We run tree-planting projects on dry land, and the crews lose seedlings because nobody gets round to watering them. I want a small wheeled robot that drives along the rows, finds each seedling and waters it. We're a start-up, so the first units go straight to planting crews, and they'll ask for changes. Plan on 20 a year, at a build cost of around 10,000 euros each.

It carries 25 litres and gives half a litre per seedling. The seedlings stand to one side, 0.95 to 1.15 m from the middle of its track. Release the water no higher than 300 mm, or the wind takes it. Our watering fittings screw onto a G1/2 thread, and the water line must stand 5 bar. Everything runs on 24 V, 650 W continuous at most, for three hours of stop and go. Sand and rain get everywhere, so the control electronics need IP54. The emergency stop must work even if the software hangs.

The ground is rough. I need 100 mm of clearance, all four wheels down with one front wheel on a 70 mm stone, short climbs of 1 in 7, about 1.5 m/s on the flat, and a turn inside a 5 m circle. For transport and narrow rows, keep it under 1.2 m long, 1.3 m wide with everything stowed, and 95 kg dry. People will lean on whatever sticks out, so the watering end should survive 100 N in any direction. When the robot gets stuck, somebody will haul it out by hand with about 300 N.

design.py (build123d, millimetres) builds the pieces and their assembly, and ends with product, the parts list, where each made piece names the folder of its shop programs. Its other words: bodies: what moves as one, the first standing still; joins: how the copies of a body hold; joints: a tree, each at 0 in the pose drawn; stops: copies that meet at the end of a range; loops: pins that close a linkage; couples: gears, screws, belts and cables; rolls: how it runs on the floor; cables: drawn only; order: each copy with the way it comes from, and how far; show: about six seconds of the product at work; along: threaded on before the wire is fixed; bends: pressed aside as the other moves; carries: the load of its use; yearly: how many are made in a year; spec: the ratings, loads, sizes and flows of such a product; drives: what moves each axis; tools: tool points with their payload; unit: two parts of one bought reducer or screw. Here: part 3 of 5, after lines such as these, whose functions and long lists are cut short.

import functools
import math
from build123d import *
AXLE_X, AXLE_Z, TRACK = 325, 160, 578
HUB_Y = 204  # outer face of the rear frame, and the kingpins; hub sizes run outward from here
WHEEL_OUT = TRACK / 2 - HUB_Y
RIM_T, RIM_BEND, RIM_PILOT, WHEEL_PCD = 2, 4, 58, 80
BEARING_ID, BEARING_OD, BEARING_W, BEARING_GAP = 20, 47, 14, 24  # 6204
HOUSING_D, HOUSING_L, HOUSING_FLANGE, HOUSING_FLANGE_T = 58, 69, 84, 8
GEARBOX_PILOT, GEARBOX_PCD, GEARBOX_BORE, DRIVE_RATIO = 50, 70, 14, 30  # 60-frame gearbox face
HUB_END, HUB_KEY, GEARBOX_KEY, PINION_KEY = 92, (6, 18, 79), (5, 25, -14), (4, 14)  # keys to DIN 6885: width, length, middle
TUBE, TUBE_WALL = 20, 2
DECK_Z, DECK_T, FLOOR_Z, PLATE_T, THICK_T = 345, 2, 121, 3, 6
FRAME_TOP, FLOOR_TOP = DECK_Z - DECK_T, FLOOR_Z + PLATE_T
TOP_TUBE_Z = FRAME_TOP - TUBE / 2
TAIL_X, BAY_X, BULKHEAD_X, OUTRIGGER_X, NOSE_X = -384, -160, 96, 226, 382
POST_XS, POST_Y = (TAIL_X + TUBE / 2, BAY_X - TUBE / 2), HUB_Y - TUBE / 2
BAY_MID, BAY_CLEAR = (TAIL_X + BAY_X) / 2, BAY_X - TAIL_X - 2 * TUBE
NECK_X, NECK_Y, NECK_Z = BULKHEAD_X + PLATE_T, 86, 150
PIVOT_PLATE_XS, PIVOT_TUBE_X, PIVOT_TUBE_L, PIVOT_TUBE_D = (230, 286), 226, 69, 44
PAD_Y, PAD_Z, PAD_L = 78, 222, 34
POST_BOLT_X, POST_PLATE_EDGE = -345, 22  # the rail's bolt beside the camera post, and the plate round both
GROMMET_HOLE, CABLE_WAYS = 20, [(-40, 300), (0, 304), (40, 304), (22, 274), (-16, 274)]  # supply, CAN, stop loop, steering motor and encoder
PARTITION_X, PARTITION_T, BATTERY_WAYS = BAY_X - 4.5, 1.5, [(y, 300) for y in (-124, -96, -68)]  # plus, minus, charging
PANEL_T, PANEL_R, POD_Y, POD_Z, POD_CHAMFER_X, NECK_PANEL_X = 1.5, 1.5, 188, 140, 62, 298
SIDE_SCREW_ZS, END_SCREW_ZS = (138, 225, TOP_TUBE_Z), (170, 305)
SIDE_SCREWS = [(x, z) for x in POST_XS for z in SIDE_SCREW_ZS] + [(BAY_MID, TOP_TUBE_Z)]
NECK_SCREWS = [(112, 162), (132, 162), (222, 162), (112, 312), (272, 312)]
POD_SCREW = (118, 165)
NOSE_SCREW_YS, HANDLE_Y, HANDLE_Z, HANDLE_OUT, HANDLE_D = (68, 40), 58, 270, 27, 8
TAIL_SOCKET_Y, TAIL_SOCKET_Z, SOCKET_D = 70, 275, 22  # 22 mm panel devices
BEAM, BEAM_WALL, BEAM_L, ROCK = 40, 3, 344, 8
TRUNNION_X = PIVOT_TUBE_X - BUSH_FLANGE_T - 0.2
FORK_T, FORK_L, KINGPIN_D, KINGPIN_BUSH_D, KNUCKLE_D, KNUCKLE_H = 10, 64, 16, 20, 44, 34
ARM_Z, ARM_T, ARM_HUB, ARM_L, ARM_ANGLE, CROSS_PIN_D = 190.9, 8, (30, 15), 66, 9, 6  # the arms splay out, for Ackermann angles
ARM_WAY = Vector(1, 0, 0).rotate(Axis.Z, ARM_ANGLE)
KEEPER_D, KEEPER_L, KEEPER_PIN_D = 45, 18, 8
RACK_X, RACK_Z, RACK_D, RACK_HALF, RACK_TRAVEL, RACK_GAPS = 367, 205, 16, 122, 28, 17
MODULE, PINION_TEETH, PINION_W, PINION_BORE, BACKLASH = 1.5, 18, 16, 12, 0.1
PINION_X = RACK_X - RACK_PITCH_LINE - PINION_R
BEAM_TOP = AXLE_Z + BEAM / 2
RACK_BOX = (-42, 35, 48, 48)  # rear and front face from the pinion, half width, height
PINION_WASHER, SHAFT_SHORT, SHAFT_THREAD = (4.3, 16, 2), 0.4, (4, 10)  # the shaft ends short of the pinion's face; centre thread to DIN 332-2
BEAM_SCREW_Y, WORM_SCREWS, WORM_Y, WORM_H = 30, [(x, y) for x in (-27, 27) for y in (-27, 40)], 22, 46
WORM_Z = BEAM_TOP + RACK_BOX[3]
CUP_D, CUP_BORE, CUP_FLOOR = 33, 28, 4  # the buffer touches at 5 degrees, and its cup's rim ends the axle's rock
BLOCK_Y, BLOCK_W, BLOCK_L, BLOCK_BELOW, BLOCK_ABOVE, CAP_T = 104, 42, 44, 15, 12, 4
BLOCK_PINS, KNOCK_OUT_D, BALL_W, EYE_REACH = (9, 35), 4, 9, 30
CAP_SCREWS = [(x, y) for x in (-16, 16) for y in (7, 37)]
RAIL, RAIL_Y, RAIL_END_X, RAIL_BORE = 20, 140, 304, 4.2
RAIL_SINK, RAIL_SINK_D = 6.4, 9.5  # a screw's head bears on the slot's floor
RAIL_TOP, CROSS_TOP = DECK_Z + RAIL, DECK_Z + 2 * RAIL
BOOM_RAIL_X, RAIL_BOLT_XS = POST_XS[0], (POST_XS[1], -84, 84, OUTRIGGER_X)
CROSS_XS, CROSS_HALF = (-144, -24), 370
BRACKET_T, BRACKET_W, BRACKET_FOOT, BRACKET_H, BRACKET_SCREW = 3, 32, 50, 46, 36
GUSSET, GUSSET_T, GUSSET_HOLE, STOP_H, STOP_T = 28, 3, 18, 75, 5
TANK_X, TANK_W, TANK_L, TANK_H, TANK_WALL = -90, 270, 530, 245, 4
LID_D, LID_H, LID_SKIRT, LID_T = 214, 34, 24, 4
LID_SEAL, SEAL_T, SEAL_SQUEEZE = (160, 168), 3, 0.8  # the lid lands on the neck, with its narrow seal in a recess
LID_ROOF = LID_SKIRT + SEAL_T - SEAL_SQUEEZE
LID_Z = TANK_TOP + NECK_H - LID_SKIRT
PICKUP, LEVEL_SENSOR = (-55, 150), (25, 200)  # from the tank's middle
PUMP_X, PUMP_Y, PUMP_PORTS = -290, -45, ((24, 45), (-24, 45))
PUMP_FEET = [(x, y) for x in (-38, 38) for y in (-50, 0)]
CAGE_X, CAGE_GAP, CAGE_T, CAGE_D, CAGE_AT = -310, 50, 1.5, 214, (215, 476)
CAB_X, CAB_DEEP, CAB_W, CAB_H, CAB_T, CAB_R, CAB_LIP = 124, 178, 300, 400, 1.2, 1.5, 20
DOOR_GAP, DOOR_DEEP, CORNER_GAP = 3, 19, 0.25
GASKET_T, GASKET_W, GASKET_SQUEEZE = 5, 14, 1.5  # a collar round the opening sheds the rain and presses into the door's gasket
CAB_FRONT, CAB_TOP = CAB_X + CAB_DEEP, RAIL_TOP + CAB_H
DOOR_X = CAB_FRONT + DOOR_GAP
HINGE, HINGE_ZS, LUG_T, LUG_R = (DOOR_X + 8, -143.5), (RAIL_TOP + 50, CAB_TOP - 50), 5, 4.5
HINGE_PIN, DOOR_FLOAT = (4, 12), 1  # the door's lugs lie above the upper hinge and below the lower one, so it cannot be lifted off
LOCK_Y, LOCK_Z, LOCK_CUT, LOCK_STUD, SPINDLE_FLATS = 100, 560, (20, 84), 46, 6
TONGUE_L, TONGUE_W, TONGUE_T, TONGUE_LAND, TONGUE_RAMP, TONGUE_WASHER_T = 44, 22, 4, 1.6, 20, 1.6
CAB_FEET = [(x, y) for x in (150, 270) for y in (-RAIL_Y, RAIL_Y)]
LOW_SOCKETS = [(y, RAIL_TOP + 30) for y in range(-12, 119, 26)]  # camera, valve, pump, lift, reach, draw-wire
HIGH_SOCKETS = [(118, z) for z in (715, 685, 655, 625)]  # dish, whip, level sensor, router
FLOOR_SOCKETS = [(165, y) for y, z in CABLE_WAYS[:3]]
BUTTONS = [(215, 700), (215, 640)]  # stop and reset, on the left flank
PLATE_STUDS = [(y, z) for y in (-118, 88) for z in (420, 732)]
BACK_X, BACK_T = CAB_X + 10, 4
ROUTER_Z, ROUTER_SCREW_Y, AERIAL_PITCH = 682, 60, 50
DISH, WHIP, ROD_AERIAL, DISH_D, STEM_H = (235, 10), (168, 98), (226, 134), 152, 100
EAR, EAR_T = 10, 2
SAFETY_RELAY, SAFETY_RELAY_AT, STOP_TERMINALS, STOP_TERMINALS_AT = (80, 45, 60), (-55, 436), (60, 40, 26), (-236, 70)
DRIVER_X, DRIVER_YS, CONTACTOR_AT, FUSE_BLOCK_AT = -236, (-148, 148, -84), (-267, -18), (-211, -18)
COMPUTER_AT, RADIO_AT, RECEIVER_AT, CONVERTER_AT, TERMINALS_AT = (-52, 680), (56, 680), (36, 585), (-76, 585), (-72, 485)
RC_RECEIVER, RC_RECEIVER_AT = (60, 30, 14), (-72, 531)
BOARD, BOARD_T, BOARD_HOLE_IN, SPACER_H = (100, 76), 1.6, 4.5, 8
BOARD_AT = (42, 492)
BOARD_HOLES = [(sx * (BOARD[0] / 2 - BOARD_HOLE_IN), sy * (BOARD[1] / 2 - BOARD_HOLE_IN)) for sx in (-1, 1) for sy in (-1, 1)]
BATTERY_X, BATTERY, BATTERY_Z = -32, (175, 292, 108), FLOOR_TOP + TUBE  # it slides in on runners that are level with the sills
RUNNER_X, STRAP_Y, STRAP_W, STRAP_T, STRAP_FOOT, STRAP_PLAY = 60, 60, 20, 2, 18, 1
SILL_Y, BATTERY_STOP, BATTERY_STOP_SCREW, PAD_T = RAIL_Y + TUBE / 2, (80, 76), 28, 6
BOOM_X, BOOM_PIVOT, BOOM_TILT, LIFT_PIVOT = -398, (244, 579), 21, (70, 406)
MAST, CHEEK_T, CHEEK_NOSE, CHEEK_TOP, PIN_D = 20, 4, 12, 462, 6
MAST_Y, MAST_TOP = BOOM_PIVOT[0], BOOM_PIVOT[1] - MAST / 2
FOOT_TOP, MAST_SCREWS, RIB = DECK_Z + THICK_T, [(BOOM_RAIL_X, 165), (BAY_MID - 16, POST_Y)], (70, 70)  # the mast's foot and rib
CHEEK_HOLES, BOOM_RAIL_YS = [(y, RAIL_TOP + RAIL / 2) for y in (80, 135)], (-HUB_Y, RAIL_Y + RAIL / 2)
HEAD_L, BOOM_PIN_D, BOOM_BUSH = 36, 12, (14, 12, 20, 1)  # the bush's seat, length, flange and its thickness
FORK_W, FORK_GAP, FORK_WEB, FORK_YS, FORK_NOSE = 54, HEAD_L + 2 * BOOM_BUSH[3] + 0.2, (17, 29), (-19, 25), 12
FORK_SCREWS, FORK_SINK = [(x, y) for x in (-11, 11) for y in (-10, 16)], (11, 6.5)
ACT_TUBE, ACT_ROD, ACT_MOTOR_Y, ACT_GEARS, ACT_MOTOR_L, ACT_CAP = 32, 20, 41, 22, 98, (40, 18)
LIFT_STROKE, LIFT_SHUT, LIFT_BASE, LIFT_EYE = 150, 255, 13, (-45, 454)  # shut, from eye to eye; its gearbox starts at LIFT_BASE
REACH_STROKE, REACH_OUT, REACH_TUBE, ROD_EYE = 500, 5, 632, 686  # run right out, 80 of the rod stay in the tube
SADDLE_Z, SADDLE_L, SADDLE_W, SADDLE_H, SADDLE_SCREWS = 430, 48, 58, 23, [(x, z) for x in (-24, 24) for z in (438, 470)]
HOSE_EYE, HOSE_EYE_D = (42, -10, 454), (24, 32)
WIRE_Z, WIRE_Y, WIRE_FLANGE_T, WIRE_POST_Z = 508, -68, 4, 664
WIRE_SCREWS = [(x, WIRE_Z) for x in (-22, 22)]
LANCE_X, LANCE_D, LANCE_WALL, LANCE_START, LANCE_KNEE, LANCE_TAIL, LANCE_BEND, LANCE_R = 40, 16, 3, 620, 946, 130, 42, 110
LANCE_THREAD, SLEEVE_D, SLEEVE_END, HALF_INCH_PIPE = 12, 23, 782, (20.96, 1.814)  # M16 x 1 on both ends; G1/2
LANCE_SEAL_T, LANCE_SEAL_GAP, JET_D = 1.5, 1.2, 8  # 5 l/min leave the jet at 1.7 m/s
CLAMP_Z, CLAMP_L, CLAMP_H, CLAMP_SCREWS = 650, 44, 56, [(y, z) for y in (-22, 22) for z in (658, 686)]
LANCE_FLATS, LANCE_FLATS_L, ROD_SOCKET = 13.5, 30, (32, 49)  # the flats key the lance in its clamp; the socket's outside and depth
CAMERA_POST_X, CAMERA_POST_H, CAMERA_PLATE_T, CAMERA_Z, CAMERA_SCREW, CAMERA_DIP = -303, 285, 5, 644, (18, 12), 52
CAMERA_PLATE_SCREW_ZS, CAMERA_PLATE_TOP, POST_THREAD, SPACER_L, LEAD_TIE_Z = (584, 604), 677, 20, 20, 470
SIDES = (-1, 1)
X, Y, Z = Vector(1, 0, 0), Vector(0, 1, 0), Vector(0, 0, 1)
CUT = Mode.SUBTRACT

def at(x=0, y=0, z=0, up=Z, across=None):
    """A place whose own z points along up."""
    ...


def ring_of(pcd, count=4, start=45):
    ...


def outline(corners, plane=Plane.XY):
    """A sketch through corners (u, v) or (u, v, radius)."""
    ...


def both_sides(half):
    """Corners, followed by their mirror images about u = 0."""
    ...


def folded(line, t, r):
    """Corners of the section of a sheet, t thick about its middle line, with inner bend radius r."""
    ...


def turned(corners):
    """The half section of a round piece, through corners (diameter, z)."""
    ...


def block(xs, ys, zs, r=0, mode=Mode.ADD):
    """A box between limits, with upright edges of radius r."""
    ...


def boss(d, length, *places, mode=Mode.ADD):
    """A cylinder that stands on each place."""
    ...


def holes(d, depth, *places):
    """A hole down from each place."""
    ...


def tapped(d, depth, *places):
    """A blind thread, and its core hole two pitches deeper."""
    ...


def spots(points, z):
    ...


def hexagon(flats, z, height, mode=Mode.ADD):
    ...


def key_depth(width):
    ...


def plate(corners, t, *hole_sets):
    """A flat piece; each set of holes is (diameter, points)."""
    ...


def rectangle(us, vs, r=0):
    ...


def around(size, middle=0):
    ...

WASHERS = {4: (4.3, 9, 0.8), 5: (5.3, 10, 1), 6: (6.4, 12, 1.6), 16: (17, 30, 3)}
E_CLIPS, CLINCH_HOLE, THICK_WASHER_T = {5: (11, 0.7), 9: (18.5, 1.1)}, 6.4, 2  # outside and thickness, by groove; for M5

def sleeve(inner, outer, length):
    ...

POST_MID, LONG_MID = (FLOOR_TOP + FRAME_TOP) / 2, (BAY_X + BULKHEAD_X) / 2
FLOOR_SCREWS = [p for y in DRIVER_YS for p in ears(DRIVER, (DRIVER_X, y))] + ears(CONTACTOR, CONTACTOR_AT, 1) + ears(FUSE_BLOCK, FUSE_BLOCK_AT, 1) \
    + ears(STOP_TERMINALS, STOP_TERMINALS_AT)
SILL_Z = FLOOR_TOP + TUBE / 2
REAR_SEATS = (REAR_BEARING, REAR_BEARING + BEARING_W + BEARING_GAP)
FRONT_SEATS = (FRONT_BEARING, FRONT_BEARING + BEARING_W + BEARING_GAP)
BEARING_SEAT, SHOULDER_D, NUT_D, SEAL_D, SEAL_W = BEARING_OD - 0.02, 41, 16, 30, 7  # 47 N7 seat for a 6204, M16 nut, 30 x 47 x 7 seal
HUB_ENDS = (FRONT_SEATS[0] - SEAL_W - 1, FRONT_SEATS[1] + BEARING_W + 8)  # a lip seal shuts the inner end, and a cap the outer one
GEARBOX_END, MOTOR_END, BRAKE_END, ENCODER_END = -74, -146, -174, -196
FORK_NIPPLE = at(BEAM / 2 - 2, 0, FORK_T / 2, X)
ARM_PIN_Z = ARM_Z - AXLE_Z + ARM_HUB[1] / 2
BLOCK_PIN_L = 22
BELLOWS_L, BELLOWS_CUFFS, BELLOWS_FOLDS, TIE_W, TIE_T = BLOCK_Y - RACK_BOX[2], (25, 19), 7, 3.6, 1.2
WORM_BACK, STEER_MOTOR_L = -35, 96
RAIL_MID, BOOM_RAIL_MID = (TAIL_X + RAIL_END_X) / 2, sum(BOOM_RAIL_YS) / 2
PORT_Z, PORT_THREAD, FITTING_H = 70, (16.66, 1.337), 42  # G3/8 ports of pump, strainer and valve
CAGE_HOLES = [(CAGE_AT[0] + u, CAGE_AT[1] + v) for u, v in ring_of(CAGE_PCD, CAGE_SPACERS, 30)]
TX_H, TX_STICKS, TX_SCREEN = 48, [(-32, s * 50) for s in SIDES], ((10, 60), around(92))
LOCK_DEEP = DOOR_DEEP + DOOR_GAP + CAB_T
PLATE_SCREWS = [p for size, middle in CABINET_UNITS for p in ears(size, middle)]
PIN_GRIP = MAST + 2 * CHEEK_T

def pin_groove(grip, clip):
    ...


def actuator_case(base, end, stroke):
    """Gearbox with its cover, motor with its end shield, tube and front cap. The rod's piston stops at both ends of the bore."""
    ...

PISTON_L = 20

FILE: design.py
def make_lift_actuator():
    """About its rear eye."""
    with BuildPart() as piece:
        extrude(outline([(-9, LIFT_BASE), (-9, -9, 8), (9, -9, 8), (9, LIFT_BASE)], Plane.YZ), MAST / 2 - 0.2, both=True)
        actuator_case(LIFT_BASE, LIFT_SHUT - 22, LIFT_STROKE)
        holes(PIN_D, MAST, at(MAST / 2, 0, 0, X))
    return piece.part


def make_reach_actuator():
    """About the boom's pivot; its rear face is tapped for the fork."""
    with BuildPart() as piece:
        actuator_case(FORK_WEB[1], REACH_TUBE, REACH_STROKE)
        holes(6, 12, *[at(x, y, FORK_WEB[1], -Z) for x, y in FORK_SCREWS])
    return piece.part


def actuator_rod(base, shut, pin):
    """About its eye, whose pin lies along the given way, and which stands at shut when the rod is in."""
    with BuildPart() as piece:
        inner = base + ACT_GEARS + 1 - shut
        revolve(turned([(0, inner), (ACT_ROD + 4, inner), (ACT_ROD + 4, inner + PISTON_L), (ACT_ROD, inner + PISTON_L), (ACT_ROD, 8), (ACT_ROD - 2, 9),
                        (0, 9)]), Axis.Z)
        if pin == X:
            for s in SIDES:
                block(around(10, s * 11), around(ACT_ROD), (-20, 10), mode=CUT)
        holes(PIN_D + 0.1, ACT_ROD, at(*(pin * (ACT_ROD / 2)), pin))
    return piece.part


def saddle(s):
    """Half of the clamp on the boom's tube, above (1) or below (-1), with a gap for the screws to close."""
    section = both_sides([(SADDLE_W / 2, s * 0.5), (SADDLE_W / 2, s * 11, 2), (19.3, s * 11), (19.3, s * (SADDLE_H - 2), 9)])
    extrude(outline(section, Plane.XY.offset(SADDLE_Z)), SADDLE_L)


def saddle_bores():
    block(around(ACT_TUBE), around(ACT_TUBE), (SADDLE_Z - 1, REACH_TUBE), 12, CUT)
    holes(4.5, 22, *[at(x, 11, z, Y) for x, z in SADDLE_SCREWS])


def make_saddle_cap():
    with BuildPart() as piece:
        saddle(1)
        saddle_bores()
    return piece.part


def make_saddle():
    """With the fork for the lift rod, an eye for the hose and a shelf for the draw-wire encoder.

    Its tongue hooks round the actuator's front cap, so the lift's thrust does not hang on the clamp's friction."""
    (y, z), (eye_x, eye_y, eye_z), (cap, cap_l) = LIFT_EYE, HOSE_EYE, ACT_CAP
    with BuildPart() as piece:
        saddle(-1)
        fork = [(-18, z - 18), (y - 10, z - 11, 9), (y - 10, z + 11, 9), (-18, z + 22)]
        extrude(outline(fork, Plane.YZ), PIN_GRIP / 2, both=True)
        block(around(12.6), (y - 12, -SADDLE_H), (SADDLE_Z, z + 22), mode=CUT)
        block(around(2 * 17.5), (-SADDLE_H - 2, -14), (z + 22, WIRE_Z + 20), 1)
        extrude(outline(rectangle(around(SADDLE_W - 2), around(22, WIRE_Z), 4), Plane.XZ.offset(SADDLE_H - 4)), 6)
        block(around(24), (-SADDLE_H - 2, -12), (WIRE_Z, REACH_TUBE + 5), 1)
        block(around(cap + 0.4), around(cap + 0.4), (REACH_TUBE - cap_l - 0.2, REACH_TUBE + 0.2), 16, CUT)
        block((SADDLE_W / 2 - 4, eye_x - 10), (-11, -3), around(10, eye_z))
        revolve(outline(rectangle([eye_x + d / 2 for d in HOSE_EYE_D], around(10, eye_z), 1.8), Plane.XZ.offset(-eye_y)), Axis((eye_x, eye_y, 0), Z))
        holes(HOSE_EYE_D[0], 12, at(eye_x, eye_y, eye_z + 6))
        saddle_bores()
        holes(PIN_D + 0.1, PIN_GRIP, at(PIN_GRIP / 2, y, z, X))
        holes(4.5, 20, *[at(x, -6, z, Y) for x, z in WIRE_SCREWS])
    return piece.part


WIRE_SEAT = -SADDLE_H - 2


def make_wire_encoder():
    """Drum case, encoder and wire outlet; it hangs under the boom."""
    with BuildPart() as piece:
        extrude(outline(rectangle((WIRE_SEAT - 52, WIRE_SEAT), around(46, WIRE_Z), 6), Plane.YZ), 12, both=True)
        extrude(outline(rectangle(around(SADDLE_W - 2), around(20, WIRE_Z), 4), Plane.XZ.offset(-WIRE_SEAT)), WIRE_FLANGE_T)
        revolve(outline([(12, 0), (12, 19), (44, 19), (46, 17), (46, 0)], Plane((0, WIRE_SEAT - 31, WIRE_Z), X, Y)), Axis((0, WIRE_SEAT - 31, WIRE_Z), X))
        boss(12, 26, at(0, WIRE_Y, WIRE_Z + 20))
        boss(6, 44, at(0, WIRE_Y, WIRE_Z + 20))
        boss(8, 8, at(34, WIRE_SEAT - 31, WIRE_Z - 17, -Z))  # cable outlet
        holes(4, WIRE_FLANGE_T, *[at(x, WIRE_SEAT, z, Y) for x, z in WIRE_SCREWS])
    return piece.part


def make_cable_tie():
    """Round the boom's tube and the wire outlet."""
    with BuildPart() as piece:
        with BuildSketch() as loop:
            RectangleRounded(ACT_TUBE, ACT_TUBE, 12)
            with Locations((0, WIRE_Y)):
                Circle(6)
            Polygon((-ACT_TUBE / 2, -4), (-5.93, WIRE_Y - 0.9), (5.93, WIRE_Y - 0.9), (ACT_TUBE / 2, -4), align=None)
        extrude(offset(loop.sketch, 1.4, mode=Mode.PRIVATE), 8)
        extrude(outline(folded([(10, 14), (20, 30)], 1.4, 0)), 8, Z)  # its tail
        extrude(loop.sketch, 8, mode=CUT)
    return piece.part


def clamp_half(xs):
    extrude(outline(rectangle(around(CLAMP_H), (CLAMP_Z, CLAMP_Z + CLAMP_L), 7), Plane.YZ.offset(xs[0])), xs[1] - xs[0])


FLATS_ZS = around(LANCE_FLATS_L, CLAMP_Z + CLAMP_L / 2)


def clamp_bores():
    """The bed for the bare lance, with the two lands that key it."""
    with BuildPart(mode=Mode.PRIVATE) as bed:
        boss(LANCE_D, CLAMP_L, at(LANCE_X, 0, CLAMP_Z))
        for s in SIDES:
            block(around(4, LANCE_X + s * (LANCE_FLATS / 2 + 2)), around(LANCE_D), (FLATS_ZS[0] + 0.3, FLATS_ZS[1] - 0.3), mode=CUT)
    add(bed.part, mode=CUT)
    holes(4.5, 34, *[at(LANCE_X + 17, y, z, X) for y, z in CLAMP_SCREWS])


CLAMP_HALF = 15
WIRE_POST = at(0, -ROD_SOCKET[0] / 2 - 4, WIRE_POST_Z, -Y)
WIRE_EYE = WIRE_POST.position.Y - WIRE_Y


def make_lance_clamp():
    """A deep socket on the rod's end, and beside it the bed for the lance."""
    (wide, deep), floor = ROD_SOCKET, ROD_EYE + 9
    with BuildPart() as piece:
        clamp_half((LANCE_X - CLAMP_HALF, LANCE_X - 0.5))
        block(around(wide), around(wide), (floor - deep, floor + 2), 8)
        block((0, LANCE_X - 10), around(wide), (CLAMP_Z, CLAMP_Z + CLAMP_L))
        boss(26, 8, at(z=floor))
        boss(11, 8, WIRE_POST * at(z=-8))
        tapped(4, 7.2, WIRE_POST)
        clamp_bores()
        holes(ACT_ROD + 0.3, deep, at(z=floor - deep, up=-Z))
        holes(PIN_D + 0.3, wide, at(0, wide / 2, ROD_EYE, Y))
    return piece.part


def make_wire_post():
    """It holds the draw-wire's eye in line with the outlet."""
    with BuildPart() as piece:
        boss(4, WIRE_EYE + 10, at(z=-7))
        hexagon(7, 0, 3)
        holes(1.5, 4, at(0, 2, WIRE_EYE, Y))
    return piece.part


def make_lance_clamp_cap():
    with BuildPart() as piece:
        clamp_half((LANCE_X + 0.5, LANCE_X + CLAMP_HALF))
        clamp_bores()
    return piece.part


LANCE_RUN = LANCE_KNEE - LANCE_START
LANCE_WAY = Vector(0, -math.sin(math.radians(LANCE_BEND)), math.cos(math.radians(LANCE_BEND)))


def make_lance():
    with BuildPart() as piece:
        with BuildLine() as path:
            FilletPolyline((0, 0, 0), (0, 0, LANCE_RUN), Z * LANCE_RUN + LANCE_WAY * LANCE_TAIL, radius=LANCE_R)
        with BuildSketch():
            Circle(LANCE_D / 2)
            Circle(LANCE_D / 2 - LANCE_WALL, mode=CUT)
        sweep(path=path.line)
        for s in SIDES:
            block(around(4, s * (LANCE_FLATS / 2 + 2)), around(LANCE_D), [z - LANCE_START for z in FLATS_ZS], mode=CUT)
    return piece.part


GRIPS = [(LANCE_START + LANCE_THREAD + 1, CLAMP_Z - 1), (CLAMP_Z + CLAMP_L + 1, SLEEVE_END)]  # behind the clamp, and ahead of it


def make_grip(k):
    return sleeve(LANCE_D - 0.4, SLEEVE_D, GRIPS[k][1] - GRIPS[k][0])


def lance_socket(way):
    """Corners of the threaded socket that takes an end of the lance, from its mouth to its floor at z = 0."""
    return [(LANCE_D + 1, way * (LANCE_THREAD - 1)), (LANCE_D, way * (LANCE_THREAD - 1.5)), (LANCE_D, way * 2.5), (LANCE_D + 0.4, way * 2.5),
            (LANCE_D + 0.4, 0)]


ADAPTER_BACK = -14


def make_adapter():
    d, mouth = HALF_INCH_PIPE[0], LANCE_THREAD - 1
    with BuildPart() as piece:
        revolve(turned([*lance_socket(1), (10, 0), (10, ADAPTER_BACK - 14), (d - 2.6, ADAPTER_BACK - 14), (d, ADAPTER_BACK - 12.7),
                        (d, ADAPTER_BACK - 4.5), (d - 2.6, ADAPTER_BACK - 3), (d - 2.6, ADAPTER_BACK),
                        (28, ADAPTER_BACK), (30, ADAPTER_BACK + 1), (30, -2), (24, 1), (24, mouth - 1), (22, mouth)]), Axis.Z)
    return piece.part


NOZZLE_L, NOZZLE_BORE_L = 11, 5


def make_nozzle():
    mouth = 1 - LANCE_THREAD
    with BuildPart() as piece:
        revolve(turned([*lance_socket(-1), (10, 0), (10, NOZZLE_BORE_L), (JET_D, NOZZLE_BORE_L + 0.3 * (10 - JET_D)), (JET_D, NOZZLE_L),
                        (18, NOZZLE_L), (20, NOZZLE_L - 1), (20, mouth + 0.5), (19, mouth)]), Axis.Z)
    return piece.part


COUPLING_L, COUPLING_NUT_L = 44, 46


def make_coupling():
    """z = 0 is its face on the adapter."""
    with BuildPart() as piece:
        revolve(turned([(HALF_INCH_PIPE[0], 0), (26, 0), (27, -16), (31, -18), (31, -COUPLING_L), (10, -COUPLING_L), (10, -15),
                        (HALF_INCH_PIPE[0], -15)]), Axis.Z)
        holes(3, COUPLING_L - 22, *spots(ring_of(32.5, 12), -20))  # the sleeve's ribs
    return piece.part


def make_coupling_nut():
    with BuildPart() as piece:
        revolve(turned([(10, 0), (32, 0), (33, -22), (25, -24), (25, -29), (31, -30), (29, -42), (22, -COUPLING_NUT_L), (16.2, -COUPLING_NUT_L),
                        (16.2, -20), (10, -20)]), Axis.Z)
        holes(3, COUPLING_NUT_L, *spots(ring_of(34, 8), 0))
    return piece.part


CAMERA_SCREWS = [(CAMERA_POST_X + s * CAMERA_SCREW[0], CAMERA_Z + CAMERA_SCREW[1]) for s in SIDES]


def make_camera_plate():
    half = [(11, CAMERA_PLATE_SCREW_ZS[0] - 10, 3), (30, CAMERA_Z - 20, 5), (30, CAMERA_PLATE_TOP, 3)]
    corners = [(CAMERA_POST_X + u, *rest) for u, *rest in both_sides(half)]
    return plate(corners, CAMERA_PLATE_T, (5.5, CAMERA_SCREWS + [(CAMERA_POST_X, z) for z in CAMERA_PLATE_SCREW_ZS]))


def make_lead_tie():
    """Round the camera post and the two leads behind it."""
    with BuildPart() as piece:
        loop = outline([(RAIL / 2, -RAIL / 2, 1), (RAIL / 2, RAIL / 2, 1), (-RAIL / 2, RAIL / 2, 1), (-RAIL / 2 - 5, 5, 2), (-RAIL / 2 - 5, -5, 2),
                        (-RAIL / 2, -RAIL / 2, 1)])
        extrude(offset(loop, TIE_T, mode=Mode.PRIVATE), TIE_W, Z)
        extrude(loop, TIE_W, Z, mode=CUT)
    return piece.part


CAMERA_FLANGE_T, CAMERA_BALL, CAMERA_NECK, CAMERA_L = 5.5, 42, 22, 112
CAMERA_AIM = at(0, 0, CAMERA_BALL, Vector(0, -math.cos(math.radians(CAMERA_DIP)), math.sin(math.radians(CAMERA_DIP))))


def make_camera():
    """Flange, stem, ball joint and body with its sunshield; z = 0 is the wall, and y is up."""
    aim = Plane(CAMERA_AIM)
    rows = [(0, 36, -17, 17, 14), (14, 54, -27, 26, 20), (32, 62, -35, 29, 23), (56, 65, -41, 30, 24), (84, 65, -41, 30, 23),
            (CAMERA_L, 62, -31, 30, 19)]  # along, wide, belly, back, corner
    with BuildPart() as piece:
        revolve(turned([(0, 0), (60, 0), (60, CAMERA_FLANGE_T, 2), (32, CAMERA_FLANGE_T), (26, 22, 20), (22, CAMERA_BALL - 6), (0, CAMERA_BALL - 6)]), Axis.Z)
        with Locations((0, 0, CAMERA_BALL)):
            Sphere(13)
        boss(17, CAMERA_NECK + 4, CAMERA_AIM)
        loft([outline(rectangle(around(w), (belly, back), r), aim.offset(CAMERA_NECK + z)) for z, w, belly, back, r in rows])
        shield = folded([(-33, 0), (-33, 31), (33, 31), (33, 0)], 3, 16)
        extrude(outline(shield, aim.offset(CAMERA_NECK + 12)), CAMERA_L + 4)
        extrude(outline([(-2, CAMERA_L - 10), (-2, CAMERA_L + 20), (26, CAMERA_L + 20)], Plane(aim.offset(CAMERA_NECK).origin, aim.y_dir, aim.x_dir)),
                40, both=True, mode=CUT)
        boss(9, 4, CAMERA_AIM * at(0, 32, CAMERA_NECK + 64, Y))  # sunshield screw
        holes(5.5, CAMERA_FLANGE_T, *spots([(s * CAMERA_SCREW[0], CAMERA_SCREW[1]) for s in SIDES], CAMERA_FLANGE_T))
    return piece.part


def make_camera_window():
    return plate(rectangle(around(50), around(40, 4), 14), 1.5)


# ================================================================ Where everything stands. Of a pair, the right one comes first.

def flank(s, inner, t, x=0, z=0):
    """A sheet drawn in x and z, outside the given half width."""
    return at(x, s * inner + t * (s > 0), z, -Y)


def athwart(x, z=0):
    """A sheet drawn in y and z."""
    return at(x, 0, z, X)


def on_axle(x, s, out=0, across=Z):
    return at(x, s * (HUB_Y + out), AXLE_Z, s * Y, across)


def on_each(places, *offsets):
    return [p * o for p in places for o in offsets]


def heading(y, z, angle):
    """In the boom's plane, pointing to the right of the vehicle and so far up."""
    return at(BOOM_X, y, z, Vector(0, -math.cos(math.radians(angle)), math.sin(math.radians(angle))))


def point(place, x=0, y=0, z=0):
    return (place * Pos(x, y, z)).position


DOWN = at(up=-Z)
REAR, FRONT = [on_axle(-AXLE_X, s) for s in SIDES], [on_axle(AXLE_X, s, across=X) for s in SIDES]
WHEELS = on_each(REAR + FRONT, at(z=WHEEL_OUT))
BEARINGS = on_each(REAR, *[at(z=z) for z in REAR_SEATS]) + on_each(FRONT, *[at(z=z) for z in FRONT_SEATS])
AXLE_ENDS = on_each(REAR, at(z=HUB_END)) + on_each(FRONT, at(z=FRONT_SEATS[1] + BEARING_W))
KINGPINS = [at(AXLE_X, s * HUB_Y, AXLE_Z) for s in SIDES]
ARMS = [at(AXLE_X, s * HUB_Y, AXLE_Z, Z, Vector(ARM_WAY.X, s * ARM_WAY.Y)) for s in SIDES]
FORKS = [at(AXLE_X, s * HUB_Y, z + FORK_T * (s > 0), -s * Z, -X) for s in SIDES for z in (BEAM_TOP - BEAM - FORK_T, BEAM_TOP)]
BLOCKS = [at(RACK_X, s * BLOCK_Y, RACK_Z, Z, s * X) for s in SIDES]
INNER_BALLS = [point(p, y=BLOCK_PINS[1]) for p in BLOCKS]
OUTER_BALLS = [point(p, ARM_L, 0, RACK_Z - AXLE_Z) for p in ARMS]
TIE_L = (OUTER_BALLS[0] - INNER_BALLS[0]).length
ROD_ENDS = [at(*a, Z, (b - a).normalized()) for pair in zip(INNER_BALLS, OUTER_BALLS) for a, b in (pair, pair[::-1])]
WORM = at(PINION_X, 0, WORM_Z)
RACK_BUSHES = [at(RACK_X, s * RACK_BOX[2], RACK_Z, s * Y) for s in SIDES]

BOOM = heading(*BOOM_PIVOT, BOOM_TILT)
LIFT_PIN = point(BOOM, 0, *LIFT_EYE)
LIFT_SPAN = LIFT_PIN - Vector(BOOM_X, *LIFT_PIVOT)
LIFT = heading(*LIFT_PIVOT, math.degrees(math.atan2(LIFT_SPAN.Z, -LIFT_SPAN.Y)))
LIFT_OUT = LIFT_SPAN.length - LIFT_SHUT
LANCE = BOOM * at(LANCE_X, 0, LANCE_START)
NOZZLE = LANCE * at(*(Z * LANCE_RUN + LANCE_WAY * (LANCE_TAIL + LANCE_SEAL_GAP)), LANCE_WAY)
ADAPTER = LANCE * at(z=-LANCE_SEAL_GAP)
COUPLING = ADAPTER * at(z=ADAPTER_BACK)
PINS = [at(BOOM_X - PIN_GRIP / 2, y, z, -X) for y, z in (LIFT_PIVOT, (LIFT_PIN.Y, LIFT_PIN.Z))]
BOOM_PIN = at(BOOM_X - FORK_W / 2, *BOOM_PIVOT, -X)
CHEEKS = [athwart(BOOM_X - PIN_GRIP / 2), athwart(BOOM_X + MAST / 2)]
CHEEK_BOLTS = [at(BOOM_X - PIN_GRIP / 2, y, z, -X) for y, z in CHEEK_HOLES]
CAMERA_WALL = -RAIL_Y - RAIL / 2 - SPACER_L
CAMERA_BASE = at(CAMERA_POST_X, CAMERA_WALL - CAMERA_PLATE_T, CAMERA_Z, -Y)
CAMERA_SEATS = [at(CAMERA_POST_X, -RAIL_Y - RAIL / 2, z, -Y, Z) for z in CAMERA_PLATE_SCREW_ZS]

TANK, LID, PUMP = at(TANK_X, 0, CROSS_TOP), at(TANK_X, 0, LID_Z), at(PUMP_X, PUMP_Y, DECK_Z)
DIP_TUBE, LEVEL, TX = TANK * at(*PICKUP, TANK_H), TANK * at(*LEVEL_SENSOR, TANK_H), at(TANK_X - 3, 0, LID_Z + LID_H)

PORTS = [PUMP * at(x, y, PORT_Z) for x, y in PUMP_PORTS]  # suction, delivery
CAGE_PLATE_XS = (CAGE_X - CAGE_T, CAGE_X + CAGE_GAP)
CAGE_GUSSETS = [at(x, RAIL_Y, RAIL_TOP, Z, -X) for x in CAGE_PLATE_XS]  # one behind the foot of each plate
BRACKETS = [at(x, s * TANK_L / 2, CROSS_TOP, Z, s * Y) for x in CROSS_XS for s in SIDES]
STOPS = [at(TANK_X + end * (TANK_W / 2 + STOP_T), s * RAIL_Y, RAIL_TOP, Z, end * X) for end in SIDES for s in SIDES]
POST_GUSSET = at(CAMERA_POST_X + RAIL / 2, -RAIL_Y, RAIL_TOP)
RAIL_BOLTS = [at(x, s * RAIL_Y, RAIL_TOP - RAIL_SINK) for x in RAIL_BOLT_XS for s in SIDES]
BOOM_RAIL_BOLTS = [at(BOOM_RAIL_X, s * RAIL_Y, CROSS_TOP - RAIL_SINK) for s in SIDES]
CROSSINGS = [(x, s * RAIL_Y) for x in CROSS_XS for s in SIDES]
FOOT_HOLE = at(GUSSET_HOLE)
GUSSETS = [POST_GUSSET, *STOPS, *CAGE_GUSSETS]
RAIL_NUTS = sorted(spots(CROSSINGS, RAIL_TOP) + [at(*point(p * FOOT_HOLE)) for p in GUSSETS], key=lambda p: p.position.X)
POST_NUTS = [at(CAMERA_POST_X + RAIL / 2, -RAIL_Y, RAIL_TOP + GUSSET_HOLE, X, Z), *CAMERA_SEATS]

CAB_MID, DOOR_FACE = RAIL_TOP + CAB_H / 2, DOOR_X + DOOR_DEEP
CABINET, LOCK = at(CAB_X, 0, RAIL_TOP), at(DOOR_FACE, LOCK_Y, LOCK_Z, X)
ENTRIES = dict(zip(("camera", "valve", "pump", "lift", "reach", "wire", "dish", "whip", "level", "router", "supply", "CAN", "stop"),
                   [at(CAB_X, y, z, -X) for y, z in LOW_SOCKETS + HIGH_SOCKETS] + [at(x, y, RAIL_TOP, -Z) for x, y in FLOOR_SOCKETS]))
CONNECTORS = {"Lead": ("valve", "pump", "lift", "reach", "wire", "level", "CAN", "stop"), "Network": ("camera", "router"), "Aerial": ("dish", "whip"),
              "Supply": ("supply",)}
DEVICES = [at(TAIL_X - PANEL_T, s * TAIL_SOCKET_Y, TAIL_SOCKET_Z, -X) for s in SIDES] + [at(x, CAB_W / 2, z, Y) for x, z in BUTTONS]
BACK = athwart(BACK_X + BACK_T)
BOARD_SEAT, BATTERY_SEAT = BACK * at(*BOARD_AT), at(BATTERY_X, 0, BATTERY_Z)
SILL_SEATS = [at(BATTERY_X + end * BATTERY_STOP_SCREW, s * SILL_Y, SILL_Z, s * Y) for s in SIDES for end in SIDES]

# Where the covers are screwed to the frame's tubes and plates
SIDE_SEATS, NECK_SEATS = [[at(x, s * y, z, s * Y) for s in SIDES for x, z in points] for y, points in ((HUB_Y, SIDE_SCREWS), (NECK_Y, NECK_SCREWS))]
END_SEATS = [at(x, s * POST_Y, z, way) for x, way in ((TAIL_X, -X), (BAY_X, X)) for s in SIDES for z in END_SCREW_ZS]
POD_SEATS = [at(NECK_X, s * POD_SCREW[0], POD_SCREW[1], X) for s in SIDES]
NOSE_SEATS = [at(NOSE_X, s * NOSE_SCREW_YS[1], TOP_TUBE_Z, X) for s in SIDES]
DECK_SEATS = [at(NOSE_X - TUBE / 2, s * NOSE_SCREW_YS[0], FRAME_TOP) for s in SIDES]
BUFFERS = [at(AXLE_X, s * PAD_Y, BEAM_TOP) for s in SIDES]
SADDLE_SEATS = [[BOOM * at(x, s * 11, z, s * Y) for x, z in SADDLE_SCREWS] for s in SIDES]
ROD_SEATS = [BOOM * at(0, s * ROD_SOCKET[0] / 2, ROD_EYE, s * Y) for s in SIDES]

PLACES = {
    "Floor": [at(z=FLOOR_Z)],
    "Frame post": [at(x, s * POST_Y, POST_MID) for x in POST_XS for s in SIDES],
    "Axle plate": [flank(s, HUB_Y - THICK_T, THICK_T, -AXLE_X, AXLE_Z) for s in SIDES],
    "Cross tube": [at(x, 0, TOP_TUBE_Z, Y, -X) for x in POST_XS],
    "Side tube": [at(BAY_MID, s * POST_Y, TOP_TUBE_Z, s * X, s * Y) for s in SIDES],
    "Sill tube": [at(LONG_MID, s * RAIL_Y, SILL_Z, s * X, s * Y) for s in SIDES],
    "Battery runner": [at(BATTERY_X + s * RUNNER_X, 0, SILL_Z, Y) for s in SIDES],
    "Battery strap": [at(BATTERY_X, s * STRAP_Y, FLOOR_TOP) for s in SIDES],
    "Partition": [athwart(PARTITION_X)],
    "Top tube": [at(LONG_MID, s * RAIL_Y, TOP_TUBE_Z, X) for s in SIDES],
    "Bulkhead": [athwart(BULKHEAD_X)],
    "Neck plate": [flank(s, NECK_Y - PLATE_T, PLATE_T) for s in SIDES],
    "Neck floor": [at(z=NECK_Z - PLATE_T)],
    "Pivot plate": [athwart(x, AXLE_Z) for x in PIVOT_PLATE_XS],
    "Pivot tube": [athwart(PIVOT_TUBE_X, AXLE_Z)],
    "Outrigger": [at(OUTRIGGER_X, 0, TOP_TUBE_Z, Y, -X)],
    "Nose tube": [at(NOSE_X - TUBE / 2, 0, TOP_TUBE_Z, Y, -X)],
    "Post plate": [at(z=FRAME_TOP - THICK_T)],
    "Stop pad": [at(AXLE_X, s * PAD_Y, PAD_Z) for s in SIDES],
    "Trunnion bush": [at(PIVOT_TUBE_X, 0, AXLE_Z, -X), at(PIVOT_TUBE_X + PIVOT_TUBE_L, 0, AXLE_Z, X)],
    "Grease nipple": [at(PIVOT_TUBE_X + PIVOT_TUBE_L / 2, PIVOT_TUBE_D / 2, AXLE_Z, Y)] + on_each(FORKS, FORK_NIPPLE),

    "Deck": [at(z=FRAME_TOP)],
    "Pump stud": on_each([PUMP], *spots(PUMP_FEET, -DECK_T)),
    "Side panel": [flank(s, HUB_Y, PANEL_T) for s in SIDES],
    "Neck panel": [flank(s, NECK_Y, PANEL_T) for s in SIDES],
    "Tail panel": [athwart(TAIL_X - PANEL_T)],
    "Right pod": [at()],
    "Left pod": [at()],
    "Pod insert": [flank(s, POD_Y, 2) for s in SIDES],
    "Nose plate": [athwart(NOSE_X)],
    "Handle": [athwart(NOSE_X, HANDLE_Z)],
    "Panel screw": on_each(SIDE_SEATS + NECK_SEATS + END_SEATS + POD_SEATS, at(z=PANEL_T)) + on_each(NOSE_SEATS, at(z=PLATE_T)),
    "Deck screw": on_each(DECK_SEATS, at(z=DECK_T)),
    "Tube nut": SIDE_SEATS + END_SEATS + NOSE_SEATS + DECK_SEATS,
    "Plate nut": NECK_SEATS + POD_SEATS,
    "Cable grommet": [at(NECK_X, y, z, X) for y, z in CABLE_WAYS],
    "Bay grommet": [at(PARTITION_X + PARTITION_T, y, z, X) for y, z in CABLE_WAYS + BATTERY_WAYS],

    "Gearbox": REAR, "Gearbox output": REAR, "Drive stator": REAR, "Drive rotor": REAR, "Bearing housing": REAR, "Half shaft": REAR, "Rear hub": REAR,
    "Brake": on_each(REAR, at(z=BRAKE_END)),
    "Drive encoder": on_each(REAR, at(z=ENCODER_END)),
    "Housing screw": on_each(REAR, *spots(ring_of(GEARBOX_PCD), HOUSING_FLANGE_T)),
    "Gearbox key": on_each(REAR, at(GEARBOX_BORE / 2 - key_depth(GEARBOX_KEY[0]), 0, GEARBOX_KEY[2])),
    "Hub key": on_each(REAR, at(BEARING_ID / 2 - key_depth(HUB_KEY[0]), 0, HUB_KEY[2])),
    "Lip seal": on_each(REAR, at(z=HOUSING_L - SEAL_W - 0.5)),
    "Outer ring": BEARINGS, "Inner ring": BEARINGS,
    "Bearing spacer": on_each(BEARINGS[::2], at(z=BEARING_W)),
    "Axle washer": AXLE_ENDS,
    "Axle nut": on_each(AXLE_ENDS, at(z=WASHERS[NUT_D][2])),
    "Front hub": FRONT, "Knuckle": FRONT, "Tyre": WHEELS,
    "Hub seal": on_each(FRONT, at(z=HUB_ENDS[0] + 0.5)),
    "Hub cap": on_each(FRONT, at(z=HUB_ENDS[1])),
    "Rim half": on_each(WHEELS, DOWN, at()),
    "Wheel bolt": on_each(WHEELS, *spots(ring_of(WHEEL_PCD), RIM_T)),

    "Beam": [at(AXLE_X, 0, AXLE_Z, Y, -X)],
    "Trunnion": [athwart(TRUNNION_X, AXLE_Z)],
    "Keeper": [at(TRUNNION_X, 0, AXLE_Z, -X)],
    "Keeper pin": [at(TRUNNION_X - KEEPER_L / 2, 0, AXLE_Z + KEEPER_D / 2, -Z)],
    "Buffer nut": BUFFERS, "Stop cup": on_each(BUFFERS, Rot(Z=180)),
    "Buffer": on_each(BUFFERS, at(z=CUP_FLOOR)),
    "Fork plate": FORKS,
    "Kingpin bush": on_each(KINGPINS, at(z=-BEAM / 2), at(z=BEAM / 2, up=-Z)),
    "Kingpin shim": on_each(KINGPINS, at(z=-KNUCKLE_H / 2, up=-Z), at(z=KNUCKLE_H / 2)),
    "Kingpin": ARMS,
    "Knuckle pin": on_each(ARMS, at(-20, up=X)),
    "Steering arm": on_each(ARMS, at(z=ARM_Z - AXLE_Z)),
    "Arm pin": [p * at(0, -s * ARM_HUB[0] / 2, ARM_PIN_Z, s * Y) for p, s in zip(ARMS, SIDES)],
    "Rack housing": [at(PINION_X, 0, BEAM_TOP)],
    "Beam screw": [at(AXLE_X, s * BEAM_SCREW_Y, BEAM_TOP - BEAM_WALL, -Z) for s in SIDES],
    "Rack bush": RACK_BUSHES, "Bellows": RACK_BUSHES,
    "Bush tie": on_each(RACK_BUSHES, at(z=1, across=-X)),
    "Rack": [at(RACK_X, 0, RACK_Z, Y)],
    "Rack block": BLOCKS,
    "Block pin": on_each(BLOCKS, *[at(0, y, BLOCK_ABOVE - BLOCK_PIN_L - 0.5) for y in BLOCK_PINS]),
    "Block cap": on_each(BLOCKS, at(z=BLOCK_ABOVE)),
    "Cap screw": on_each(BLOCKS, *spots(CAP_SCREWS, BLOCK_ABOVE + CAP_T)),
    "Rod end": ROD_ENDS, "Rod end ball": ROD_ENDS,
    "Tie rod": on_each(ROD_ENDS[::2], at(TIE_L / 2 + 20, up=X)),
    "Tie rod nut": on_each(ROD_ENDS, at(EYE_REACH, up=X)),
    "Arm washer": [at(p.X, p.Y, ARM_Z + ARM_T) for p in OUTER_BALLS],
    "Arm screw": [at(*(p + Z * BALL_W / 2)) for p in OUTER_BALLS],
    "Worm gearbox": [WORM], "Worm shaft": [WORM],
    "Steering motor": [WORM * at(WORM_BACK, WORM_Y, 26, -X)],
    "Steering encoder": [WORM * at(z=WORM_H)],
    "Pinion": [at(PINION_X, 0, RACK_Z - PINION_W / 2)],
    "Pinion key": [at(PINION_X + PINION_BORE / 2 - key_depth(PINION_KEY[0]), 0, RACK_Z)],
    "Pinion washer": [at(PINION_X, 0, RACK_Z - PINION_W / 2, -Z)],
    "Pinion screw": [at(PINION_X, 0, RACK_Z - PINION_W / 2 - PINION_WASHER[2], -Z)],
    "Worm screw": on_each([WORM], *spots(WORM_SCREWS, WORM_H)),

    "Battery": [BATTERY_SEAT],
    "Battery stop": [flank(s, SILL_Y, PLATE_T, BATTERY_X) for s in SIDES],
    "Battery pad": [flank(s, SILL_Y - PAD_T, PAD_T, BATTERY_X) for s in SIDES],
    "Battery screw": on_each(SILL_SEATS, at(z=PLATE_T)),
    "Motor driver": [at(DRIVER_X, y, FLOOR_TOP) for y in DRIVER_YS],
    "Contactor": [at(*CONTACTOR_AT, FLOOR_TOP, Z, Y)],
    "Fuse block": [at(*FUSE_BLOCK_AT, FLOOR_TOP, Z, Y)],
    "Stop terminals": [at(*STOP_TERMINALS_AT, FLOOR_TOP)],
    "Floor screw": spots(FLOOR_SCREWS, FLOOR_TOP + EAR_T),
    "Board spacer": on_each([BOARD_SEAT], *spots(BOARD_HOLES, 0)),
    "Controller board": [BOARD_SEAT * at(z=SPACER_H)],
    "Board screw": on_each([BOARD_SEAT], *spots(BOARD_HOLES, SPACER_H + BOARD_T)),
    "Main switch": DEVICES[:1], "Charging socket": DEVICES[1:2], "Stop button": DEVICES[2:3], "Reset button": DEVICES[3:],
    "Device nut": [p * at(z=-t, up=-Z) for p, t in zip(DEVICES, (PANEL_T, PANEL_T, CAB_T, CAB_T))],

    "Long rail": [at(RAIL_MID, s * RAIL_Y, RAIL_TOP - RAIL / 2, X) for s in SIDES],
    "Tank rail": [at(x, 0, CROSS_TOP - RAIL / 2, Y, -X) for x in CROSS_XS],
    "Boom rail": [at(BOOM_RAIL_X, BOOM_RAIL_MID, CROSS_TOP - RAIL / 2, Y, -X)],
    "Camera post": [at(CAMERA_POST_X, -RAIL_Y, RAIL_TOP + CAMERA_POST_H / 2)],
    "Post screw": [at(CAMERA_POST_X, -RAIL_Y, DECK_Z + RAIL_SINK, -Z)],
    "Post plate bolt": [at(POST_BOLT_X, -RAIL_Y, RAIL_TOP - RAIL_SINK)],
    "Lead tie": [at(CAMERA_POST_X, -RAIL_Y, LEAD_TIE_Z)],
    "Rail nut": RAIL_NUTS, "Post nut": POST_NUTS,
    "Bracket nut": on_each(BRACKETS, at(BRACKET_SCREW)),
    "Rail bolt": RAIL_BOLTS, "Boom rail bolt": BOOM_RAIL_BOLTS,
    "Frame nut": spots([(p.position.X, p.position.Y) for p in RAIL_BOLTS + BOOM_RAIL_BOLTS] + MAST_SCREWS, FRAME_TOP) + SILL_SEATS,
    "Crossing washer": spots(CROSSINGS, CROSS_TOP - RAIL_SINK),
    "Crossing screw": spots(CROSSINGS, CROSS_TOP - RAIL_SINK + WASHERS[5][2]),
    "Gusset": GUSSETS,
    "Gusset screw": [POST_GUSSET * at(GUSSET_T, 0, GUSSET_HOLE, X)] + on_each(GUSSETS, at(GUSSET_HOLE, 0, GUSSET_T)),
    "Tank stop": on_each(STOPS, at(-STOP_T, up=X)),
    "Stop screw": on_each(STOPS, at(GUSSET_T, 0, GUSSET_HOLE, X)),
    "Tank bracket": BRACKETS,
    "Bracket screw": on_each(BRACKETS, at(BRACKET_SCREW, 0, BRACKET_T)),

    "Tank": [TANK], "Lid": [LID], "Grommet": [DIP_TUBE, LEVEL], "Dip tube": [DIP_TUBE], "Level sensor": [LEVEL],
    "Lid seal": [LID * at(z=LID_ROOF - SEAL_T)],
    "Pump": [PUMP], "Strainer": PORTS[:1], "Valve": PORTS[1:],
    "Pump nut": on_each([PUMP], *spots(PUMP_FEET, 5)),
    "Cage plate": [athwart(x) for x in CAGE_PLATE_XS],
    "Cage spacer": [at(CAGE_X, y, z, X) for y, z in CAGE_HOLES],
    "Cage screw": [at(x, y, z, way) for x, way in ((CAGE_X - CAGE_T, -X), (CAGE_X + CAGE_GAP + CAGE_T, X)) for y, z in CAGE_HOLES],
    "Cage bolt": on_each(CAGE_GUSSETS, at(GUSSET_T, 0, GUSSET_HOLE, X)),
    "Cage nut": on_each(CAGE_GUSSETS, at(-CAGE_T, 0, GUSSET_HOLE, -X)),
    "Transmitter": [TX], "Right grip": [TX], "Left grip": [TX],
    "Gimbal": on_each([TX], *spots(TX_STICKS, TX_H - 10)),
    "Screen": [TX * at(z=TX_H - 2)],

    "Cabinet shell": [CABINET], "Cabinet floor": [CABINET],
    "Cabinet roof": [at(CAB_X, 0, CAB_TOP, -Z)],
    "Clinch nut": spots(CAB_FEET, RAIL_TOP + CAB_T),
    "Cabinet washer": [at(x, y, DECK_Z, -Z) for x, y in CAB_FEET],
    "Cabinet screw": [at(x, y, DECK_Z - WASHERS[5][2], -Z) for x, y in CAB_FEET],
    "Hinge lug": [at(*HINGE, HINGE_ZS[0]), at(*HINGE, HINGE_ZS[1] - LUG_T)],
    "Door lug": [at(*HINGE, HINGE_ZS[0] - DOOR_FLOAT - LUG_T), at(*HINGE, HINGE_ZS[1])],
    "Hinge pin": [at(*HINGE, z - s * (HINGE_PIN[1] - LUG_T - 1), s * Z) for z, s in zip(HINGE_ZS, SIDES)],
    "Door": [at(DOOR_FACE, 0, CAB_MID, -X, -Y)],
    "Door gasket": [athwart(DOOR_FACE - CAB_T - GASKET_T, CAB_MID)],
    "Lock": [LOCK], "Lock cam": [LOCK],
    "Lock nut": [LOCK * at(0, s * LOCK_STUD, -CAB_T, -Z) for s in SIDES],
    "Lock tongue": [LOCK * at(z=-LOCK_DEEP - TONGUE_T)],
    "Tongue washer": [LOCK * at(z=-LOCK_DEEP - TONGUE_T, up=-Z)],
    "Tongue screw": [LOCK * at(z=-LOCK_DEEP - TONGUE_T - TONGUE_WASHER_T, up=-Z)],
    **{f"{kind} {half}": [ENTRIES[name] for name in names] for kind, names in CONNECTORS.items() for half in ("socket", "plug")},
    "Socket nut": on_each(ENTRIES.values(), at(z=-CAB_T, up=-Z)),
    "Standoff": [at(CAB_X, y, z, X) for y, z in PLATE_STUDS],
    "Back plate": [athwart(BACK_X)],
    "Back plate screw": on_each([BACK], *spots(PLATE_STUDS, 0)),
    "Computer": [BACK * at(*COMPUTER_AT)], "Radio": [BACK * at(*RADIO_AT)], "RTK receiver": [BACK * at(*RECEIVER_AT)],
    "Converter": [BACK * at(*CONVERTER_AT)], "Terminal block": [BACK * at(*TERMINALS_AT)], "RC receiver": [BACK * at(*RC_RECEIVER_AT)],
    "Safety relay": [BACK * at(*SAFETY_RELAY_AT)],
    "Unit screw": on_each([BACK], *spots(PLATE_SCREWS, EAR_T)),
    "Router": [at(CAB_X, 0, ROUTER_Z, -X, -Y)],
    "Router screw": [at(CAB_X + CAB_T, s * ROUTER_SCREW_Y, ROUTER_Z, X) for s in SIDES],
    "Dish foot": [at(*DISH, CAB_TOP)], "Dish stem": [at(*DISH, CAB_TOP + 12)], "Dish": [at(*DISH, CAB_TOP + STEM_H)],
    "Dish rim": [at(*DISH, CAB_TOP + STEM_H)],
    "Rod aerial": [at(*ROD_AERIAL, CAB_TOP)],
    "Aerial nut": [at(*ROD_AERIAL, CAB_TOP - CAB_T, -Z)],
    "Whip base": [at(*WHIP, CAB_TOP)], "Whip": [at(*WHIP, CAB_TOP + 15)],

    "Mast": [at(BOOM_X, MAST_Y, (FOOT_TOP + MAST_TOP) / 2)],
    "Mast head": [at(BOOM_X, *BOOM_PIVOT, X)],
    "Boom bush": [at(BOOM_X + s * HEAD_L / 2, *BOOM_PIVOT, s * X) for s in SIDES],
    "Mast foot": [at(z=DECK_Z)],
    "Mast rib": [at(BOOM_X + PIN_GRIP / 2, POST_Y + CHEEK_T / 2, FOOT_TOP, -Y)],
    "Mast screw": spots(MAST_SCREWS, FOOT_TOP),
    "Mast cheek": CHEEKS, "Cheek washer": CHEEK_BOLTS,
    "Cheek bolt": on_each(CHEEK_BOLTS, at(z=THICK_WASHER_T)),
    "Cheek spacer": on_each(CHEEK_BOLTS, at(z=-CHEEK_T - MAST)),
    "Cheek nut": on_each(CHEEK_BOLTS, at(z=-PIN_GRIP)),
    "Clevis pin": PINS, "Boom pin": [BOOM_PIN], "Boom fork": [BOOM],
    "Pin clip": on_each(PINS, at(z=pin_groove(PIN_GRIP, 5)[0] + 0.05)),
    "Boom pin clip": [BOOM_PIN * at(z=pin_groove(FORK_W, 9)[0] + 0.05)],
    "Fork screw": [BOOM * at(x, y, FORK_WEB[0] + FORK_SINK[1], -Z) for x, y in FORK_SCREWS],
    "Lift actuator": [LIFT],
    "Lift rod": [LIFT * at(z=LIFT_SPAN.length)],
    "Reach actuator": [BOOM], "Saddle": [BOOM], "Saddle cap": [BOOM], "Wire encoder": [BOOM], "Lance clamp": [BOOM], "Lance clamp cap": [BOOM],
    "Reach rod": [BOOM * at(z=ROD_EYE)],
    "Saddle washer": SADDLE_SEATS[0] + SADDLE_SEATS[1],
    "Saddle screw": on_each(SADDLE_SEATS[0], at(z=WASHERS[4][2])),
    "Saddle nut": on_each(SADDLE_SEATS[1], at(z=WASHERS[4][2])),
    "Encoder screw": [BOOM * at(x, 4 - SADDLE_H, z, Y) for x, z in WIRE_SCREWS],
    "Cable tie": [BOOM * at(z=WIRE_Z + 34)],
    "Rod washer": ROD_SEATS,
    "Rod bolt": [ROD_SEATS[1] * at(z=WASHERS[6][2])],
    "Rod nut": [ROD_SEATS[0] * at(z=WASHERS[6][2])],
    "Wire post": [BOOM * WIRE_POST],
    "Clamp screw": [BOOM * at(LANCE_X + CLAMP_HALF, y, z, X) for y, z in CLAMP_SCREWS],
    "Clamp nut": [BOOM * at(LANCE_X - CLAMP_HALF, y, z, -X) for y, z in CLAMP_SCREWS],
    "Lance": [LANCE], "Adapter": [ADAPTER], "Nozzle": [NOZZLE], "Coupling": [COUPLING],
    "Lance seal": [ADAPTER, NOZZLE * DOWN],
    "Coupling nut": [COUPLING * at(z=-COUPLING_L)],
    "Short grip": [BOOM * at(LANCE_X, 0, GRIPS[0][0])], "Lance grip": [BOOM * at(LANCE_X, 0, GRIPS[1][0])],
    "Camera spacer": CAMERA_SEATS,
    "Camera plate": [at(0, CAMERA_WALL, 0, -Y)],
    "Camera plate screw": on_each(CAMERA_SEATS, at(z=SPACER_L + CAMERA_PLATE_T)),
    "Camera": [CAMERA_BASE],
    "Camera window": [CAMERA_BASE * CAMERA_AIM * at(z=CAMERA_NECK + CAMERA_L)],
    "Camera screw": [at(x, CAMERA_WALL - CAMERA_PLATE_T - CAMERA_FLANGE_T, z, -Y) for x, z in CAMERA_SCREWS],
    "Camera nut": [at(x, CAMERA_WALL, z, Y) for x, z in CAMERA_SCREWS],
}
